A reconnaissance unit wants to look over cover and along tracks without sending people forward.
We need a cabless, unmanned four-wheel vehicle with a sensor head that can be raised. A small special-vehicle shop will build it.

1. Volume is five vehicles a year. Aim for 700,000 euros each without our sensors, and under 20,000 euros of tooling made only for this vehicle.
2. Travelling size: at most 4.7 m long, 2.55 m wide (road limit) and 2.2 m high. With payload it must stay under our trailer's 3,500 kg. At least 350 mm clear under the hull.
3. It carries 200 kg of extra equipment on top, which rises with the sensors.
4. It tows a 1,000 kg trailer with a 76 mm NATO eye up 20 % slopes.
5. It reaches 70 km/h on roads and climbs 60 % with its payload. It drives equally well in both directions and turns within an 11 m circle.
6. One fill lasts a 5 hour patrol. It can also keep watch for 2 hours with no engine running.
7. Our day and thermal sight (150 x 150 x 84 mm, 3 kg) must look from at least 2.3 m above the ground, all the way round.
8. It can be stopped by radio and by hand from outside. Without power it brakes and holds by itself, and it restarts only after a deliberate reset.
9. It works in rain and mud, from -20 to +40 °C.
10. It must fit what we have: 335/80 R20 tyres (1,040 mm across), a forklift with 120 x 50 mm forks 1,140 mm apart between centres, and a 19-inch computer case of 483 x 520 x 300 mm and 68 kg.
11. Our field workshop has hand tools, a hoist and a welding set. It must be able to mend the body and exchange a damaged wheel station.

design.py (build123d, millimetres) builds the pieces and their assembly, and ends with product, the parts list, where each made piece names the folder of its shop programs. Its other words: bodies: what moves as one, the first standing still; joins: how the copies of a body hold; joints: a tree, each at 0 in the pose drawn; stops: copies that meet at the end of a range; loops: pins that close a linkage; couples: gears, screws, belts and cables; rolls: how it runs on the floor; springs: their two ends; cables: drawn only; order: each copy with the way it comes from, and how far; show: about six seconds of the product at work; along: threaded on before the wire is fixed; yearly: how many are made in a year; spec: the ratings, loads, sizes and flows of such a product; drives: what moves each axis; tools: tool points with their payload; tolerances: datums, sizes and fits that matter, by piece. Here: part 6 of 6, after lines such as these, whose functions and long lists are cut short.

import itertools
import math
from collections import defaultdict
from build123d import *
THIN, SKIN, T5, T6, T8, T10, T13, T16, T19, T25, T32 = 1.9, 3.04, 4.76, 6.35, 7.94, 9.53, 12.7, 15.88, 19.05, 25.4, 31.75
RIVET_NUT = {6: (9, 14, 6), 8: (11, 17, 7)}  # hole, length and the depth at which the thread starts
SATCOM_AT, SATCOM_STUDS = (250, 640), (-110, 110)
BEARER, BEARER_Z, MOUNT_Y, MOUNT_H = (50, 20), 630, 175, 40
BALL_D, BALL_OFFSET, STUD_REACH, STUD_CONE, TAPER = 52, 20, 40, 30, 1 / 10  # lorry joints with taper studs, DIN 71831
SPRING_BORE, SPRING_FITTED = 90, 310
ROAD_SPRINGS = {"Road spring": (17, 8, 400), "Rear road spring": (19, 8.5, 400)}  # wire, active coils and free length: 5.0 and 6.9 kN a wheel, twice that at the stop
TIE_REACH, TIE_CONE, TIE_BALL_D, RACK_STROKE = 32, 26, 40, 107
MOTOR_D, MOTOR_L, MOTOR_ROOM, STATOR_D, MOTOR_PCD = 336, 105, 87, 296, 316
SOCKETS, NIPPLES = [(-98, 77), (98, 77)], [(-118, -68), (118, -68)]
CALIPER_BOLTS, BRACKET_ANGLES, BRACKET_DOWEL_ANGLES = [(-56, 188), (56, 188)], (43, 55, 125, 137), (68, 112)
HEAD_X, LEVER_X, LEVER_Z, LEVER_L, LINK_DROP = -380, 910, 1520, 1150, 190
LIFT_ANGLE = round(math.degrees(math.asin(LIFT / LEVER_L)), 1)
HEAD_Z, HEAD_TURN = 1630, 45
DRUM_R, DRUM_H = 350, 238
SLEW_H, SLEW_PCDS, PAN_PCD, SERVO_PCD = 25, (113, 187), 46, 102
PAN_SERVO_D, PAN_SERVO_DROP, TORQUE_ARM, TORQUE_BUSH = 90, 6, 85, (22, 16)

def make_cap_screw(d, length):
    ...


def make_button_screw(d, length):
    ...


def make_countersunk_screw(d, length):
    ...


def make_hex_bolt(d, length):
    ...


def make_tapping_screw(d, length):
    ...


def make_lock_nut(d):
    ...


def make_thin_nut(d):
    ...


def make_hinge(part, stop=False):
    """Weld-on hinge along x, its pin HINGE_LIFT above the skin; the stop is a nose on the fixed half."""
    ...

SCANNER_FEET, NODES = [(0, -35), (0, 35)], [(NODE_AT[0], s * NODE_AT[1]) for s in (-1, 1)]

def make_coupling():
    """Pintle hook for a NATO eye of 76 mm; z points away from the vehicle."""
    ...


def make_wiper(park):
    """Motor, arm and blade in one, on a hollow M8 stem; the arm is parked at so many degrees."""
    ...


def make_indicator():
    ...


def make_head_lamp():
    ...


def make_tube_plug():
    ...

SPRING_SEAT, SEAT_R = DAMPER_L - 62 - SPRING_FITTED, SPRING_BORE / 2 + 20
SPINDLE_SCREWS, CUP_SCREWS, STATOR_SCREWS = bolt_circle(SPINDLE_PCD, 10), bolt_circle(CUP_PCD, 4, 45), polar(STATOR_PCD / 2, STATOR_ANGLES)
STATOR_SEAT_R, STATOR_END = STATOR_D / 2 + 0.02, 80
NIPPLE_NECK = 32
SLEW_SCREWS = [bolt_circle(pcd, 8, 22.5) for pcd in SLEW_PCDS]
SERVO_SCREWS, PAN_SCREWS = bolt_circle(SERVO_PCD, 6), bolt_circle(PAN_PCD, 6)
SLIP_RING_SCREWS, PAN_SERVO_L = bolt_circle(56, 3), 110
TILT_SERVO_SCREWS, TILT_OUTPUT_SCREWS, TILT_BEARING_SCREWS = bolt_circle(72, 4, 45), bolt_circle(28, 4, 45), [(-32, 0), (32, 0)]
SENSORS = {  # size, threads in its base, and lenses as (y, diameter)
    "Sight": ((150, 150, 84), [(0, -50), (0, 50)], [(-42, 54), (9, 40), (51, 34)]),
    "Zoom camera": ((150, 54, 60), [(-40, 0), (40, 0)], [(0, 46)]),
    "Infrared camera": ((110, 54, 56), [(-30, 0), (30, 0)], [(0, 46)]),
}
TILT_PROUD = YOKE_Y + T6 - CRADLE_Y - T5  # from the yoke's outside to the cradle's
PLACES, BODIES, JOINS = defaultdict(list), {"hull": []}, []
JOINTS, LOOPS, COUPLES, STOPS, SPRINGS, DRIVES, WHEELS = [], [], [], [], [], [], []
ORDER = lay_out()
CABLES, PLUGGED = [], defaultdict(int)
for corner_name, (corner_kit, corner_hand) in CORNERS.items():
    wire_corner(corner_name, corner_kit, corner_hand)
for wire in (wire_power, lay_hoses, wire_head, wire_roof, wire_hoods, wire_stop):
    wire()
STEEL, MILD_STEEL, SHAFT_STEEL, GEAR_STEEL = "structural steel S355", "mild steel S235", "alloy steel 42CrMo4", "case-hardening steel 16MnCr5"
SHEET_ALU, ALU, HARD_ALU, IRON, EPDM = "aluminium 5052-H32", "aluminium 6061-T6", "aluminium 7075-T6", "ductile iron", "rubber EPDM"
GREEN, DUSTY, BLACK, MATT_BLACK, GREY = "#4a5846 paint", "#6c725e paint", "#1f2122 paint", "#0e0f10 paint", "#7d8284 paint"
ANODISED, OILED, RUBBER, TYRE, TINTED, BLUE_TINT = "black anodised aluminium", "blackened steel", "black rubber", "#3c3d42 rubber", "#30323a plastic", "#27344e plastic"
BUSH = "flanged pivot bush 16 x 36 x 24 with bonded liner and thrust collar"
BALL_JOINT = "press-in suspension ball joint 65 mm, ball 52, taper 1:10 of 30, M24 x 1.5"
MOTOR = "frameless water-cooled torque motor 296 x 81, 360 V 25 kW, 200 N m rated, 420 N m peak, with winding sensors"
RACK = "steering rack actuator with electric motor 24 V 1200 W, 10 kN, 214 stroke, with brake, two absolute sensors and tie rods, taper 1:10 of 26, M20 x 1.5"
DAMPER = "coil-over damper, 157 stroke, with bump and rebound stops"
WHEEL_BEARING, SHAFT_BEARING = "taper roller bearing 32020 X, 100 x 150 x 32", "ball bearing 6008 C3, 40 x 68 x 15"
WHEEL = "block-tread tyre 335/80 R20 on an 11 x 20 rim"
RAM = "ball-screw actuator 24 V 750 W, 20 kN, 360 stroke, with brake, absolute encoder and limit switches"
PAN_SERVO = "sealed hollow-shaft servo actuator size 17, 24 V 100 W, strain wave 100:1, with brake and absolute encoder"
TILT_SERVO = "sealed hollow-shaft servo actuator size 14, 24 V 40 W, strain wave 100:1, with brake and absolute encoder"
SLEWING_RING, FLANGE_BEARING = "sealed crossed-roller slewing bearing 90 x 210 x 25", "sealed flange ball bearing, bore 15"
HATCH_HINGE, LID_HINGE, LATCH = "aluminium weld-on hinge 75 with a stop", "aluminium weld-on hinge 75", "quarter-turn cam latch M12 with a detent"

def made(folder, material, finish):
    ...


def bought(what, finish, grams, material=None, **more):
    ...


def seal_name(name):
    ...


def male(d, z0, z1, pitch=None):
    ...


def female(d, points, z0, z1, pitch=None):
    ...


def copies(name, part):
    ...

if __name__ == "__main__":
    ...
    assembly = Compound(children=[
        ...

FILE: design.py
        *copies("Left wiper", make_wiper(42)),  # Left wiper
        *copies("Indicator", make_indicator()),  # Indicator
        *copies("Head lamp", make_head_lamp()),  # Head lamp
        *copies("Tube plug", make_tube_plug()),  # Tube plug
        *copies("Lid hinge leaf", make_hinge("moving")),  # Lid hinge leaf
        *copies("Lid hinge pin", make_hinge("fixed")),  # Lid hinge pin
        *copies("Coupling", make_coupling()),  # Coupling
        *copies("Button screw M3x6", make_button_screw(3, 6)),  # Button screw M3x6
        *copies("Button screw M6x8", make_button_screw(6, 8)),  # Button screw M6x8
        *copies("Button screw M6x12", make_button_screw(6, 12)),  # Button screw M6x12
        *copies("Button screw M6x16", make_button_screw(6, 16)),  # Button screw M6x16
        *copies("Button screw M6x20", make_button_screw(6, 20)),  # Button screw M6x20
        *copies("Button screw M8x16", make_button_screw(8, 16)),  # Button screw M8x16
        *copies("Cap screw M4x8", make_cap_screw(4, 8)),  # Cap screw M4x8
        *copies("Cap screw M4x14", make_cap_screw(4, 14)),  # Cap screw M4x14
        *copies("Cap screw M5x12", make_cap_screw(5, 12)),  # Cap screw M5x12
        *copies("Cap screw M5x14", make_cap_screw(5, 14)),  # Cap screw M5x14
        *copies("Cap screw M5x16", make_cap_screw(5, 16)),  # Cap screw M5x16
        *copies("Cap screw M5x40", make_cap_screw(5, 40)),  # Cap screw M5x40
        *copies("Cap screw M6x12", make_cap_screw(6, 12)),  # Cap screw M6x12
        *copies("Cap screw M6x16", make_cap_screw(6, 16)),  # Cap screw M6x16
        *copies("Cap screw M6x20", make_cap_screw(6, 20)),  # Cap screw M6x20
        *copies("Cap screw M6x35", make_cap_screw(6, 35)),  # Cap screw M6x35
        *copies("Cap screw M8x14", make_cap_screw(8, 14)),  # Cap screw M8x14
        *copies("Cap screw M8x16", make_cap_screw(8, 16)),  # Cap screw M8x16
        *copies("Cap screw M8x20", make_cap_screw(8, 20)),  # Cap screw M8x20
        *copies("Cap screw M8x25", make_cap_screw(8, 25)),  # Cap screw M8x25
        *copies("Cap screw M8x30", make_cap_screw(8, 30)),  # Cap screw M8x30
        *copies("Cap screw M8x35", make_cap_screw(8, 35)),  # Cap screw M8x35
        *copies("Cap screw M10x25", make_cap_screw(10, 25)),  # Cap screw M10x25
        *copies("Cap screw M10x30", make_cap_screw(10, 30)),  # Cap screw M10x30
        *copies("Cap screw M10x40", make_cap_screw(10, 40)),  # Cap screw M10x40
        *copies("Cap screw M10x50", make_cap_screw(10, 50)),  # Cap screw M10x50
        *copies("Cap screw M12x30", make_cap_screw(12, 30)),  # Cap screw M12x30
        *copies("Cap screw M12x35", make_cap_screw(12, 35)),  # Cap screw M12x35
        *copies("Cap screw M16x35", make_cap_screw(16, 35)),  # Cap screw M16x35
        *copies("Countersunk screw M6x35", make_countersunk_screw(6, 35)),  # Countersunk screw M6x35
        *copies("Countersunk screw M10x30", make_countersunk_screw(10, 30)),  # Countersunk screw M10x30
        *copies("Hex bolt M16x80", make_hex_bolt(16, 80)),  # Hex bolt M16x80
        *copies("Hex bolt M16x90", make_hex_bolt(16, 90)),  # Hex bolt M16x90
        *copies("Lock nut M6", make_lock_nut(6)),  # Lock nut M6
        *copies("Lock nut M8", make_lock_nut(8)),  # Lock nut M8
        *copies("Lock nut M10", make_lock_nut(10)),  # Lock nut M10
        *copies("Lock nut M16", make_lock_nut(16)),  # Lock nut M16
        *copies("Lock nut M20x1.5", make_lock_nut(20)),  # Lock nut M20x1.5
        *copies("Lock nut M24x1.5", make_lock_nut(24)),  # Lock nut M24x1.5
        *copies("Rim screw M6x25", make_cap_screw(6, 25)),  # Rim screw M6x25
        *copies("Tapping screw 4.2x9.5", make_tapping_screw(4.2, 9.5)),  # Tapping screw 4.2x9.5
        *copies("Tapping screw 4.2x13", make_tapping_screw(4.2, 13)),  # Tapping screw 4.2x13
        *copies("Thin nut M12", make_thin_nut(12)),  # Thin nut M12
    ])

product = {
    "name": "Gecko 4 x 4 hybrid reconnaissance robot",
    "yearly": 5,
    "pieces": {
        "Lower rail": made("lower_rail", STEEL, BLACK),
        "Centre rail": made("centre_rail", STEEL, BLACK),
        "Axle post": made("axle_post", STEEL, BLACK),
        "Middle post": made("middle_post", STEEL, BLACK),
        "Cross tube": made("cross_tube", STEEL, BLACK),
        "Roof post": made("roof_post", STEEL, BLACK),
        "Shelf bearer": made("shelf_bearer", STEEL, BLACK),
        "Cantrail": made("cantrail", STEEL, BLACK),
        "Roof beam": made("roof_beam", STEEL, BLACK),
        "Fork tube": made("fork_tube", STEEL, GREEN),
        "Waist tube": made("waist_tube", STEEL, BLACK),
        "Belly bar": made("belly_bar", STEEL, BLACK),
        "Engine bearer": made("engine_bearer", STEEL, BLACK),
        "Pad bearer": made("pad_bearer", STEEL, BLACK),
        "Tower bearer": made("tower_bearer", STEEL, BLACK),
        "Upper rail": made("upper_rail", STEEL, BLACK),
        "Battery rail": made("battery_rail", STEEL, BLACK),
        "Tunnel plate": made("tunnel_plate", STEEL, BLACK),
        "Ram lug": made("ram_lug", STEEL, BLACK),
        "Rail doubler": made("rail_doubler", STEEL, BLACK),
        "Rack plate": made("rack_plate", STEEL, BLACK),
        "Pivot plate": made("pivot_plate", STEEL, BLACK),
        "Hose guide": made("hose_guide", STEEL, BLACK),
        "Inner bay wall": made("inner_bay_wall", STEEL, BLACK),
        "Outer bay wall": made("outer_bay_wall", STEEL, BLACK),
        "Engine bay wall": made("engine_bay_wall", STEEL, BLACK),
        "Front nose rib": made("front_nose_rib", STEEL, BLACK),
        "Rear nose rib": made("rear_nose_rib", STEEL, BLACK),
        "Coupling plate": made("coupling_plate", STEEL, BLACK),
        "Tow rib": made("tow_rib", STEEL, BLACK),
        "Front nose": made("front_nose", STEEL, GREEN),
        "Rear nose": made("rear_nose", STEEL, GREEN),
        "Arch wall": made("arch_wall", STEEL, GREEN),
        "Wheel tub": made("wheel_tub", STEEL, GREEN),
        "Arch gusset": made("arch_gusset", STEEL, GREEN),
        "Lever tower": made("lever_tower", STEEL, BLACK),
        "Tower base": made("tower_base", STEEL, BLACK),
        "Sill": made("sill", STEEL, GREEN),
        "Post cap": made("post_cap", STEEL, BLACK),
        "Damper tower": made("damper_tower", STEEL, BLACK),
        "Hood tab": made("hood_tab", STEEL, BLACK),
        "Upper bulkhead": made("upper_bulkhead", STEEL, GREEN),
        "Saddle": made("saddle", STEEL, BLACK),
        "Damper lug": made("damper_lug", STEEL, BLACK),
        "Upright plate": made("upright_plate", STEEL, BLACK),
        "Upright ear": made("upright_ear", STEEL, BLACK),
        "Upper upright ear": made("upper_upright_ear", STEEL, BLACK),
        "Upright web": made("upright_web", STEEL, BLACK),
        "Steering arm": made("steering_arm", STEEL, BLACK),
        "Mirrored steering arm": made("mirrored_steering_arm", STEEL, BLACK),
        "Carrier plate": made("carrier_plate", STEEL, BLACK),
        "Carrier cheek": made("carrier_cheek", STEEL, BLACK),
        "Torque arm": made("torque_arm", STEEL, BLACK),
        "Caliper bracket": made("caliper_bracket", STEEL, BLACK),
        "Wishbone leg": made("wishbone_leg", STEEL, BLACK),
        "Mirrored wishbone leg": made("mirrored_wishbone_leg", STEEL, BLACK),
        "Upper wishbone leg": made("upper_wishbone_leg", STEEL, BLACK),
        "Wishbone eye": made("wishbone_eye", STEEL, BLACK),
        "Wishbone tip": made("wishbone_tip", STEEL, BLACK),
        "Road spring": made("road_spring", "spring steel", BLACK),
        "Rear road spring": made("rear_road_spring", "spring steel", BLACK),
        "Hub": made("hub", IRON, BLACK),
        "Spindle": made("spindle", SHAFT_STEEL, OILED),
        "Cone spacer": made("cone_spacer", SHAFT_STEEL, OILED),
        "Planet carrier": made("planet_carrier", SHAFT_STEEL, OILED),
        "Planet": made("planet", GEAR_STEEL, OILED),
        "Planet pin": made("planet_pin", GEAR_STEEL, OILED),
        "Planet washer": made("planet_washer", "phosphor bronze", "bronze"),
        "Ring gear": made("ring_gear", SHAFT_STEEL, OILED),
        "Wheel disc": made("wheel_disc", STEEL, GREEN),
        "Hub cap": made("hub_cap", ALU, GREEN),
        "Sun shaft": made("sun_shaft", GEAR_STEEL, OILED),
        "Motor housing": made("motor_housing", HARD_ALU, ANODISED),
        "Resolver cup": made("resolver_cup", ALU, ANODISED),
        "Pivot boss": made("pivot_boss", ALU, GREEN),
        "Pivot bush": made("pivot_bush", "phosphor bronze", "bronze"),
        "Arm pin": made("arm_pin", SHAFT_STEEL, "zinc steel"),
        "Ram pin": made("ram_pin", SHAFT_STEEL, "zinc steel"),
        "Lever tube": made("lever_tube", ALU, GREEN),
        "Pan hub": made("pan_hub", ALU, ANODISED),
        "Head post": made("head_post", ALU, ANODISED),
        "Trunnion": made("trunnion", "stainless steel 303", "stainless steel"),
        "Drum wall": made("drum_wall", SHEET_ALU, GREEN),
        "Well wall": made("well_wall", SHEET_ALU, BLACK),
        "Trough wall": made("trough_wall", SHEET_ALU, BLACK),
        "Trough dam": made("trough_dam", SHEET_ALU, BLACK),
        "Ram collar": made("ram_collar", SHEET_ALU, BLACK),
        "Drain spigot": made("drain_spigot", SHEET_ALU, BLACK),
        "Drum lid": made("drum_lid", SHEET_ALU, GREEN),
        "Guard leg": made("guard_leg", MILD_STEEL, BLACK),
        "Grille leg": made("grille_leg", MILD_STEEL, BLACK),
        "Guard bar": made("guard_bar", MILD_STEEL, BLACK),
        "Grille hoop": made("grille_hoop", MILD_STEEL, BLACK),
        "Right corner guard": made("right_corner_guard", MILD_STEEL, BLACK),
        "Left corner guard": made("left_corner_guard", MILD_STEEL, BLACK),
        "Basket rail": made("basket_rail", SHEET_ALU, BLACK),
        "Shallow basket bow": made("shallow_basket_bow", SHEET_ALU, BLACK),
        "Deep basket bow": made("deep_basket_bow", SHEET_ALU, BLACK),
        "Basket end post": made("basket_end_post", SHEET_ALU, BLACK),
        "Stop board": made("stop_board", "FR4", "green plastic"),
        "Basket post A": made("basket_post_a", SHEET_ALU, BLACK),
        "Basket post B": made("basket_post_b", SHEET_ALU, BLACK),
        "Basket post C": made("basket_post_c", SHEET_ALU, BLACK),
        "Basket post D": made("basket_post_d", SHEET_ALU, BLACK),
        "Basket post E": made("basket_post_e", SHEET_ALU, BLACK),
        "Right side panel": made("right_side_panel", SHEET_ALU, GREEN),
        "Right roof": made("right_roof", SHEET_ALU, GREEN),
        "Right hood side": made("right_hood_side", SHEET_ALU, GREEN),
        "Right hood wing": made("right_hood_wing", SHEET_ALU, GREEN),
        "Right shelf": made("right_shelf", SHEET_ALU, "aluminium"),
        "Left side panel": made("left_side_panel", SHEET_ALU, GREEN),
        "Left roof": made("left_roof", SHEET_ALU, GREEN),
        "Left hood side": made("left_hood_side", SHEET_ALU, GREEN),
        "Left hood wing": made("left_hood_wing", SHEET_ALU, GREEN),
        "Left shelf": made("left_shelf", SHEET_ALU, "aluminium"),
        "Hatch": made("hatch", SHEET_ALU, GREEN),
        "Hatch frame": made("hatch_frame", SHEET_ALU, GREEN),
        "Service box": made("service_box", SHEET_ALU, GREEN),
        "Pod shell": made("pod_shell", SHEET_ALU, GREEN),
        "Pod end": made("pod_end", SHEET_ALU, GREEN),
        "Hood floor": made("hood_floor", SHEET_ALU, GREEN),
        "Rear hood floor": made("rear_hood_floor", SHEET_ALU, GREEN),
        "Hood rib": made("hood_rib", SHEET_ALU, GREEN),
        "Hood flare": made("hood_flare", SHEET_ALU, GREEN),
        "Hood end": made("hood_end", SHEET_ALU, GREEN),
        "Hood bevel": made("hood_bevel", SHEET_ALU, GREEN),
        "Front deck": made("front_deck", SHEET_ALU, GREEN),
        "Rear deck": made("rear_deck", SHEET_ALU, GREEN),
        "Lid ledge": made("lid_ledge", SHEET_ALU, GREEN),
        "Mesh ledge": made("mesh_ledge", SHEET_ALU, GREEN),
        "Lid": made("lid", SHEET_ALU, GREEN),
        "Basket mesh": made("basket_mesh", SHEET_ALU, BLACK),
        "Well floor": made("well_floor", SHEET_ALU, BLACK),
        "Drum floor": made("drum_floor", SHEET_ALU, GREEN),
        "Tank floor": made("tank_floor", SHEET_ALU, "aluminium"),
        "Tank end": made("tank_end", SHEET_ALU, "aluminium"),
        "Tank top": made("tank_top", SHEET_ALU, "aluminium"),
        "Tank foot": made("tank_foot", SHEET_ALU, "aluminium"),
        "Level link": made("level_link", ALU, GREEN),
        "Lever doubler": made("lever_doubler", ALU, GREEN),
        "Lever lug": made("lever_lug", ALU, GREEN),
        "Lever prop": made("lever_prop", STEEL, BLACK),
        "Belly plate": made("belly_plate", SHEET_ALU, GREEN),
        "Skid plate": made("skid_plate", SHEET_ALU, GREEN),
        "Well cover": made("well_cover", SHEET_ALU, BLACK),
        "Well gasket": made("well_gasket", EPDM, RUBBER),
        "Bay cover": made("bay_cover", SHEET_ALU, GREEN),
        "Bay gasket": made("bay_gasket", EPDM, RUBBER),
        "Front roof strip": made("front_roof_strip", SHEET_ALU, GREEN),
        "Rear roof strip": made("rear_roof_strip", SHEET_ALU, GREEN),
        "Lever cover": made("lever_cover", SHEET_ALU, GREEN),
        "Port plate": made("port_plate", SHEET_ALU, MATT_BLACK),
        "Deck mesh": made("deck_mesh", SHEET_ALU, GREY),
        "Inner deck mesh": made("inner_deck_mesh", SHEET_ALU, GREY),
        "Outer deck mesh": made("outer_deck_mesh", SHEET_ALU, GREY),
        "Yoke": made("yoke", SHEET_ALU, ANODISED),
        "Cradle": made("cradle", SHEET_ALU, ANODISED),
        "Camera bracket": made("camera_bracket", SHEET_ALU, ANODISED),
        "Scanner bracket": made("scanner_bracket", SHEET_ALU, ANODISED),
        "Lid ring": made("lid_ring", ALU, ANODISED),
        "Side pane": made("side_pane", "acrylic", TINTED),
        "Corner pane": made("corner_pane", "acrylic", BLUE_TINT),
        "End pane": made("end_pane", "acrylic", TINTED),
        "Outlet grommet": bought("cable grommet for a 50 mm hole in a 5 mm wall", RUBBER, 8, "rubber EPDM"),
        "Corner seal": bought(seal_name("Corner seal"), RUBBER, 60, EPDM),
        "Guide insert": bought(seal_name("Guide insert"), RUBBER, 75, EPDM),
        "Front cable seal": bought(seal_name("Front cable seal"), RUBBER, 85, EPDM),
        "Rear cable seal": bought(seal_name("Rear cable seal"), RUBBER, 75, EPDM),
        "Front hose seal": bought(seal_name("Front hose seal"), RUBBER, 75, EPDM),
        "Rear hose seal": bought(seal_name("Rear hose seal"), RUBBER, 65, EPDM),
        "Hood seal": bought(seal_name("Hood seal"), RUBBER, 18, EPDM),
        "Bush outer": bought(BUSH, "zinc steel", 80),
        "Bush inner": bought(BUSH, "zinc steel", 64),
        "Pivot shim": bought("shim ring DIN 988 17 x 24, 0.5 to 1.5 thick to suit", "stainless steel", 2),
        "Ball joint cup": bought(BALL_JOINT, OILED, 700),
        "Ball joint stud": bought(BALL_JOINT, OILED, 920, threads=[male(24, STUD_REACH + T32 + 31, STUD_REACH + T32 - 2, 1.5)]),
        "Rack housing": bought(RACK, BLACK, 19000),
        "Rack bar": bought(RACK, "chrome", 4600),
        "Tie rod": bought(RACK, BLACK, 2000),
        "Tie rod stud": bought(RACK, OILED, 480, threads=[male(20, TIE_REACH + T25 + 27, TIE_REACH + T25 - 2, 1.5)]),
        "Damper tube": bought(DAMPER, BLACK, 3600),
        "Damper rod": bought(DAMPER, "chrome", 1900, threads=[male(60, SPRING_SEAT + SPRING_FITTED + 16, SPRING_SEAT + SPRING_FITTED - 12, 1.5)]),
        "Spring seat": bought("spring seat M60 x 1.5", ANODISED, 350, "aluminium", threads=female(60, [(0, 0)], 12, -10, 1.5)),
        "Wheel bearing cup": bought(WHEEL_BEARING, "steel", 620),

        "Wheel bearing cone": bought(WHEEL_BEARING, "steel", 1280),
        "Bearing shim": bought("shim rings DIN 988 100 x 120, a pack of 0.5 to 1.5", "steel", 27),
        "Hub seal": bought("cassette shaft seal 120 x 150 x 12 NBR", RUBBER, 130, "rubber NBR"),
        "Shaft seal": bought("radial shaft seal 40 x 62 x 7 FKM", RUBBER, 20, "rubber FKM"),
        "Needle bearing": bought("drawn cup needle bearing HK3038, 30 x 37 x 38", "steel", 76),
        "Shaft bearing inner": bought(SHAFT_BEARING, "steel", 100),
        "Shaft bearing outer": bought(SHAFT_BEARING, "steel", 90),
        "Cap O-ring": {"bought": "ORING 280x3"},
        "Oil plug": bought("taper plug DIN 906 M12 x 1.5, precoated", OILED, 6, threads=[male(12, 0, -10, 1.5)]),
        "Dowel 12x36": bought("hardened dowel pin ISO 8734 12 m6 x 36", "steel", 32),
        "Dowel 8x24": {"bought": "ISO2338 8x24"},
        "Dowel 12x24": {"bought": "ISO2338 12x24"},
        "Rivet nut M6": bought("blind rivet nut M6, knurled, with a small countersunk head", "zinc steel", 3, threads=female(6, [(0, 0)], -RIVET_NUT[6][2], -RIVET_NUT[6][1])),
        "Rivet nut M8": bought("blind rivet nut M8, knurled, with a small countersunk head", "zinc steel", 6, threads=female(8, [(0, 0)], -RIVET_NUT[8][2], -RIVET_NUT[8][1])),
        "Washer M6": {"bought": "ISO7089 M6"},
        "Washer M16": {"bought": "ISO7089 M16"},
        "Washer M20": {"bought": "ISO7089 M20"},
        "Mesh washer": bought("mudguard washer 6.4 x 30 x 1.5", BLACK, 8, "steel"),
        "Brake disc": bought("ventilated brake disc 350 x 22, 66 high", "cast iron", 9500, "cast iron"),
        "Brake caliper": bought("hydraulic brake caliper with spring-applied parking piston, a service and a release port", BLACK, 6000, threads=female(16, CALIPER_BOLTS, MOTOR_L + T13, MOTOR_L + T13 + 26)),
        "Hose clamp": bought("twin hose clamp DIN 3015-3 for 8 mm, with cover plate", "black plastic", 45, "PA6"),
        "Stator": bought(MOTOR, "copper", 12500, threads=female(12, NIPPLES, 0, 15, 1.5) + female(6, STATOR_SCREWS, STATOR_END, STATOR_END - 15)),
        "Rotor": bought(MOTOR, "steel", 6800),
        "Rotor key": bought("parallel key DIN 6885 A 10 x 8 x 50", "steel", 30),
        "Shaft nut": bought("self-locking shaft nut KM6, M30 x 1.5", "steel", 43, threads=female(30, [(0, 0)], 0, 7, 1.5)),
        "Resolver rotor": bought("resolver rotor size 21, bore 20", "steel", 80),
        "Resolver stator": bought("resolver stator size 21, 60 x 18", "steel", 190),
        "Motor socket": bought("sealed keyed round connector M40 on an M25 neck, 630 V 75 A or signal insert, with plug", "zinc steel", 320, threads=[male(25, 0, -12, 1.5)]),
        "Coolant nipple": bought("long-neck hose nipple M12 x 1.5, 10 mm, precoated", "stainless steel", 42, threads=[male(12, -T19, -NIPPLE_NECK, 1.5)]),
        "Rim": bought(WHEEL, DUSTY, 29000, "steel"),
        "Tyre": bought(WHEEL, TYRE, 56000, "rubber NR"),
        "Inverter": bought("water-cooled motor inverter 360 V 30 kW, 150 A peak", "aluminium", 11000),
        "Power box": bought("high-voltage distribution box 360 V 400 A with isolator, main contactors with mirror contacts, precharge, fuses and leakage monitor", GREY, 22000),
        "Generator converter": bought("water-cooled generator converter 360 V 65 kW with brake chopper", "aluminium", 14000),
        "DC converter": bought("water-cooled DC converter 360 V to 28 V 4 kW", "aluminium", 6000),
        "Fuse box": bought("24 V distribution box 250 A with fuses, switched outlets and CAN hub", BLACK, 6000),
        "Coolant header": bought("coolant header with a flow and a return chamber, sixteen ports and a throttle in each branch", "aluminium", 8000),
        "Computer rack": bought("sealed water-cooled 19 inch case with video and navigation computers and three radios, 24 V 600 W", GREY, 68000),
        "Drive controller": bought("real-time CAN vehicle controller with radio stop receiver 24 V 30 W", BLACK, 3000),
        "Service battery": bought("AGM battery 12 V 75 Ah", "black plastic", 23000),
        "Brake unit": bought("electro-hydraulic brake unit 24 V 400 W with two service circuits and a spring-release circuit that vents without power", "aluminium", 12000),
        "Navigator": bought("inertial navigator with differential satellite receiver 24 V 25 W", GREY, 5000),
        "Video encoder": bought("sealed video encoder and servo driver 24 V 60 W", BLACK, 1800),
        "Hood node": bought("sealed CAN output node 24 V 40 A with Ethernet switch", BLACK, 700, threads=female(6, SCANNER_FEET, 0, 14)),
        "Battery pack": bought("lithium battery pack 360 V 6 kWh with protection, thermistors and service plug", GREY, 125000),
        "Rubber mount": bought("captive rubber-metal cup mount 60 x 40, M10, with steel stops at 4 mm", "zinc steel", 420, threads=[male(10, 0, -18), male(10, MOUNT_H, MOUNT_H + 24)]),
        "Generator set": bought("diesel generator set 65 kW 360 V with filter, silencer and tail pipe", GREY, 310000),
        "Filler": bought("weld-on filler neck with vented cap, fuel pick-up and return", "aluminium", 400, "aluminium 6061-T6"),
        "Cooler": bought("cooling pack 24 V 1900 W: two cores 560 x 660, four fans 1.7 m3/s, pump 70 l/min and twin expansion tank", BLACK, 46000),
        "Brake resistor": bought("water-cooled brake resistor 360 V 20 kW with thermal cut-out", "aluminium", 16000),
        "Scanner": bought("laser scanner 270 degrees 24 V 12 W", BLACK, 1100, threads=female(6, SCANNER_FEET, 0, 14)),
        "Rest pad": bought("rubber-metal buffer 50 x 50, M8", RUBBER, 130, threads=[male(8, 0, -16)]),
        "Ram body": bought(RAM, GREY, 19000),
        "Ram rod": bought(RAM, "chrome", 5500),
        "Pan servo case": bought(PAN_SERVO, BLACK, 2200, threads=female(4, SLIP_RING_SCREWS, -PAN_SERVO_L, 8 - PAN_SERVO_L)),
        "Pan servo output": bought(PAN_SERVO, "steel", 400, threads=female(5, PAN_SCREWS, PAN_SERVO_DROP, PAN_SERVO_DROP - 12)),
        "Tilt servo case": bought(TILT_SERVO, BLACK, 1000),
        "Tilt servo output": bought(TILT_SERVO, "steel", 200, threads=female(4, TILT_OUTPUT_SCREWS, TILT_PROUD, TILT_PROUD - 12)),
        "Slip ring": bought("sealed flange slip ring 24 V 10 A with Ethernet", BLACK, 250),
        "Torque bush": bought("rubber-metal bush 8 x 22 x 16", "zinc steel", 22),
        "Slewing ring outer": bought(SLEWING_RING, OILED, 3200),
        "Slewing ring inner": bought(SLEWING_RING, OILED, 1700, threads=female(8, SLEW_SCREWS[0], SLEW_H, SLEW_H - 20)),
        "Flange bearing housing": bought(FLANGE_BEARING, "zinc", 110),
        "Flange bearing ring": bought(FLANGE_BEARING, "steel", 25),
        "Sight": bought("sealed day, thermal and laser rangefinder sight 24 V 40 W", BLACK, 3000, threads=female(5, SENSORS["Sight"][1], 0, 10)),
        "Zoom camera": bought("sealed colour camera with 35 x zoom 24 V 6 W", BLACK, 700, threads=female(5, SENSORS["Zoom camera"][1], 0, 10)),
        "Infrared camera": bought("sealed infrared camera 24 V 5 W", BLACK, 500, threads=female(5, SENSORS["Infrared camera"][1], 0, 10)),
        "Hatch hinge leaf": bought(HATCH_HINGE, GREEN, 14, "aluminium 6061-T6"),
        "Hatch hinge pin": bought(HATCH_HINGE, GREEN, 20, "aluminium 6061-T6"),
        "Latch body": bought(LATCH, GREEN, 12, threads=[male(12, 0, 9.5)]),
        "Latch cam": bought(LATCH, GREY, 20),
        "Standoff": {"bought": "STANDOFF M3x12"},
        "Clinch nut M6": {"bought": "CLINCH M6"},
        "Stop button": bought("emergency stop button 22 mm, two channels 24 V 6 A", "red plastic", 70, threads=[male(22, 0, -15, 1)]),
        "Reset button": bought("reset button 22 mm with a change-over contact 24 V 3 A", "blue plastic", 40, threads=[male(22, 0, -15, 1)]),
        "Key switch": bought("key switch 22 mm 24 V 10 A", "black plastic", 70, threads=[male(22, 0, -15, 1)]),
        "Service socket": bought("capped service socket 22 mm", "black plastic", 50, threads=[male(22, 0, -15, 1)]),
        "Panel nut": bought("panel nut M22 x 1", "black plastic", 4, threads=female(22, [(0, 0)], 0, 5, 1)),
        "Wide camera": bought("wide-angle colour camera, 1/4 inch CCD, M32 barrel, 24 V 3 W", "#26292b paint", 120, threads=[male(32, 0, -14, 1.5)]),
        "Camera nut": bought("lock nut M32 x 1.5", "black plastic", 8, threads=female(32, [(0, 0)], 0, 6, 1.5)),
        "Rod antenna": bought("rod antenna with N socket", "#23252c plastic", 450, threads=[male(12, 0, -16)]),
        "Short whip": bought("whip antenna 260", "#23252c plastic", 90, threads=[male(12, 0, -16)]),
        "Long whip": bought("whip antenna 330", "#23252c plastic", 100, threads=[male(12, 0, -16)]),
        "Beacon base": bought("rotating beacon 24 V 10 W", "#d5d8d8 plastic", 350, "ABS", threads=[male(12, 0, -16)]),
        "Amber beacon": bought("beacon dome, amber", "#f08a10 plastic", 90, "PC"),
        "Red beacon": bought("beacon dome, red", "#c01838 plastic", 90, "PC"),
        "Green beacon": bought("beacon dome, green", "#0a8f86 plastic", 90, "PC"),
        "Satellite antenna": bought("flat satellite and positioning antenna 24 V 30 W", GREEN, 2200, threads=[{**male(12, 0, -16), "from": [x, 0, 0], "to": [x, 0, -16]} for x in SATCOM_STUDS]),
        "Gland": {"bought": "GLAND M12"},
        "Gland nut": {"bought": "ISO4035 M12x1.5"},
        "Right wiper": bought("miniature window wiper 24 V 3 W, right hand", "stainless steel", 90, threads=[male(8, 0, -20)]),
        "Left wiper": bought("miniature window wiper 24 V 3 W, left hand", "stainless steel", 90, threads=[male(8, 0, -20)]),
        "Indicator": bought("amber side lamp 24 V 3 W", "#e8731a plastic", 70, threads=[male(8, 0, -15)]),
        "Head lamp": bought("round LED head lamp 24 V 20 W", "chrome", 400, threads=[male(12, 0, -14)]),
        "Tube plug": bought("ribbed tube plug 20 x 2", RUBBER, 3, "rubber EPDM"),
        "Lid hinge leaf": bought(LID_HINGE, GREEN, 14, "aluminium 6061-T6"),
        "Lid hinge pin": bought(LID_HINGE, GREEN, 18, "aluminium 6061-T6"),
        "Coupling": bought("forged pintle hook for a 76 mm NATO eye", "#2c3128 paint", 9000),
        "Button screw M3x6": {"bought": "ISO7380 M3x6"},
        "Button screw M6x8": {"bought": "ISO7380 M6x8", "finish": GREEN},
        "Button screw M6x12": {"bought": "ISO7380 M6x12", "finish": GREEN},
        "Button screw M6x16": {"bought": "ISO7380 M6x16", "finish": GREEN},
        "Button screw M6x20": {"bought": "ISO7380 M6x20", "finish": GREEN},
        "Button screw M8x16": {"bought": "ISO7380 M8x16"},
        "Cap screw M4x8": {"bought": "ISO4762 M4x8"},
        "Cap screw M4x14": {"bought": "ISO4762 M4x14"},
        "Cap screw M5x12": {"bought": "ISO4762 M5x12"},
        "Cap screw M5x14": {"bought": "ISO4762 M5x14"},
        "Cap screw M5x16": {"bought": "ISO4762 M5x16"},
        "Cap screw M5x40": {"bought": "ISO4762 M5x40"},
        "Cap screw M6x12": {"bought": "ISO4762 M6x12"},
        "Cap screw M6x16": {"bought": "ISO4762 M6x16"},
        "Cap screw M6x20": {"bought": "ISO4762 M6x20"},
        "Cap screw M6x35": {"bought": "ISO4762 M6x35"},
        "Cap screw M8x14": {"bought": "ISO4762 M8x14"},
        "Cap screw M8x16": {"bought": "ISO4762 M8x16"},
        "Cap screw M8x20": {"bought": "ISO4762 M8x20"},
        "Cap screw M8x25": {"bought": "ISO4762 M8x25"},
        "Cap screw M8x30": {"bought": "ISO4762 M8x30"},
        "Cap screw M8x35": {"bought": "ISO4762 M8x35"},
        "Cap screw M10x25": {"bought": "ISO4762 M10x25"},
        "Cap screw M10x30": {"bought": "ISO4762 M10x30"},
        "Cap screw M10x40": {"bought": "ISO4762 M10x40"},
        "Cap screw M10x50": {"bought": "ISO4762 M10x50"},
        "Cap screw M12x30": {"bought": "ISO4762 M12x30"},
        "Cap screw M12x35": {"bought": "ISO4762 M12x35"},
        "Cap screw M16x35": {"bought": "ISO4762 M16x35"},
        "Countersunk screw M6x35": {"bought": "ISO10642 M6x35"},
        "Countersunk screw M10x30": {"bought": "ISO10642 M10x30"},
        "Hex bolt M16x80": {"bought": "ISO4017 M16x80"},
        "Hex bolt M16x90": {"bought": "ISO4017 M16x90"},
        "Lock nut M6": {"bought": "ISO7040 M6"},
        "Lock nut M8": {"bought": "ISO7040 M8"},
        "Lock nut M10": {"bought": "ISO7040 M10"},
        "Lock nut M16": {"bought": "ISO7040 M16"},
        "Lock nut M20x1.5": {"bought": "ISO10511 M20x1.5"},
        "Lock nut M24x1.5": {"bought": "ISO10511 M24x1.5"},
        "Rim screw M6x25": {"bought": "ISO4762 M6x25", "finish": "blackened steel"},
        "Tapping screw 4.2x9.5": {"bought": "TAPPING 4.2x9.5", "finish": GREY},
        "Tapping screw 4.2x13": {"bought": "TAPPING 4.2x13", "finish": GREY},
        "Thin nut M12": {"bought": "ISO4035 M12"},
    },
    "bodies": {name: [copy for copy in members if not copy.startswith(tuple(ROAD_SPRINGS))] for name, members in BODIES.items()},
    # Every machine screw and stud without a lock nut goes in with threadlocker.
    "joins": JOINS,
    # The dowel holes are drilled and reamed with bracket and upright screwed to their motor housing; the three are marked and stay a set.
    "tolerances": {"together": [["Caliper bracket", "Motor housing"], ["Upright plate", "Motor housing"]]},
    "joints": JOINTS,
    "loops": LOOPS,
    "couples": COUPLES,
    "stops": STOPS,
    "springs": SPRINGS,
    "drives": DRIVES,
    "rolls": {"along": [1, 0, 0], "wheels": WHEELS},
    "tools": [{"on": "Drum lid-1", "at": [HEAD_X, 0, HEAD_Z + DRUM_H + T10 + THIN], "payload_kg": 200}],
    # Rails
    #   360 V, 400 A: two battery packs and the generator converter (65 kW), through the power box's contactors and fuses.
    #     It feeds four inverters (70 A, 150 A peak; 16 mm2), the DC converter (12 A) and, by the chopper, the brake resistor (55 A).
    #     It is isolated from the hull and watched by the leakage monitor; each cable's screen bonds its unit's case to the power box and the frame.
    #   28 V, 143 A: the DC converter, buffered by two service batteries in series, through the fuse box. Each outlet's cable carries CAN as well.
    #     Cooling pack 66 A, computers 25 A, head 12 A, hood nodes with lamps and scanners 10 A, controllers, beacons and stop board 5 A: 118 A flow all the time.
    #     Racks (50 A each), ram (31 A) and brake unit (17 A) draw their peaks from the batteries.
    # Drivers and inputs
    #   Hub motors: an inverter each, by a three-phase cable; resolver and winding sensors by a second one.
    #   Calipers: two hoses each from the brake unit, one for the service brake and one that holds the parking spring off.
    #   Racks, ram and pan servo: their own drivers, which also work their brakes and read their encoders and limit switches; one cable from the fuse box.
    #   Generator converter, and cooling pack with its fans and pump: a cable each from the fuse box. Engine: the drive controller.
    #   Tilt servo, sight, zoom and infrared cameras: the video encoder in the head, fed through the slip ring from the computer rack.
    #   Pod cameras, antennas and navigator: the computer rack. Beacons: the fuse box.
    #   Lamps, wipers, scanners and road cameras: a node in each hood corner, with a supply from the fuse box and Ethernet to the computer rack.
    # Stop
    #   Four buttons on the outside, and the controller's radio stop and watchdog, lie in two loops that hold two force-guided relays on the stop board.
    #   Their contacts, in series, feed the main contactors' coils and, from the power box, the fuse box's drive outlets: the motors lose power and all brakes close.
    #   They stay off until the reset button is pressed, which works only if the relays and the contactors' mirror contacts have all dropped.
    # Fluids
    #   Coolant: the cooling pack's pump feeds the header's flow chamber. Its branches run through an inverter and its motor, through the two converters,
    #   through the computer rack or through the brake resistor, and by the return chamber to one core. The engine has the other core.
    #   Fuel: from the tank's pick-up to the engine's own pump and filter, and back. Rain: from the well's two drains through the belly.
    "cables": CABLES,
    "order": ORDER,
    "show": [
        {"move": {"roll": 1600}, "seconds": 1.5},
        {"move": {"front steering": 35, "rear steering": -35}, "seconds": 0.7},
        {"move": {"front steering": 0, "rear steering": 0, "lift": LIFT_ANGLE}, "seconds": 1.8},
        {"move": {"pan": -200, "tilt": 25}, "seconds": 1.5},
        {"move": {"pan": 0, "tilt": 0, "lift": 0}, "seconds": 1.5},
    ],
    "spec": {"size": [4250, 2320, None], "grams": 2990000},
}
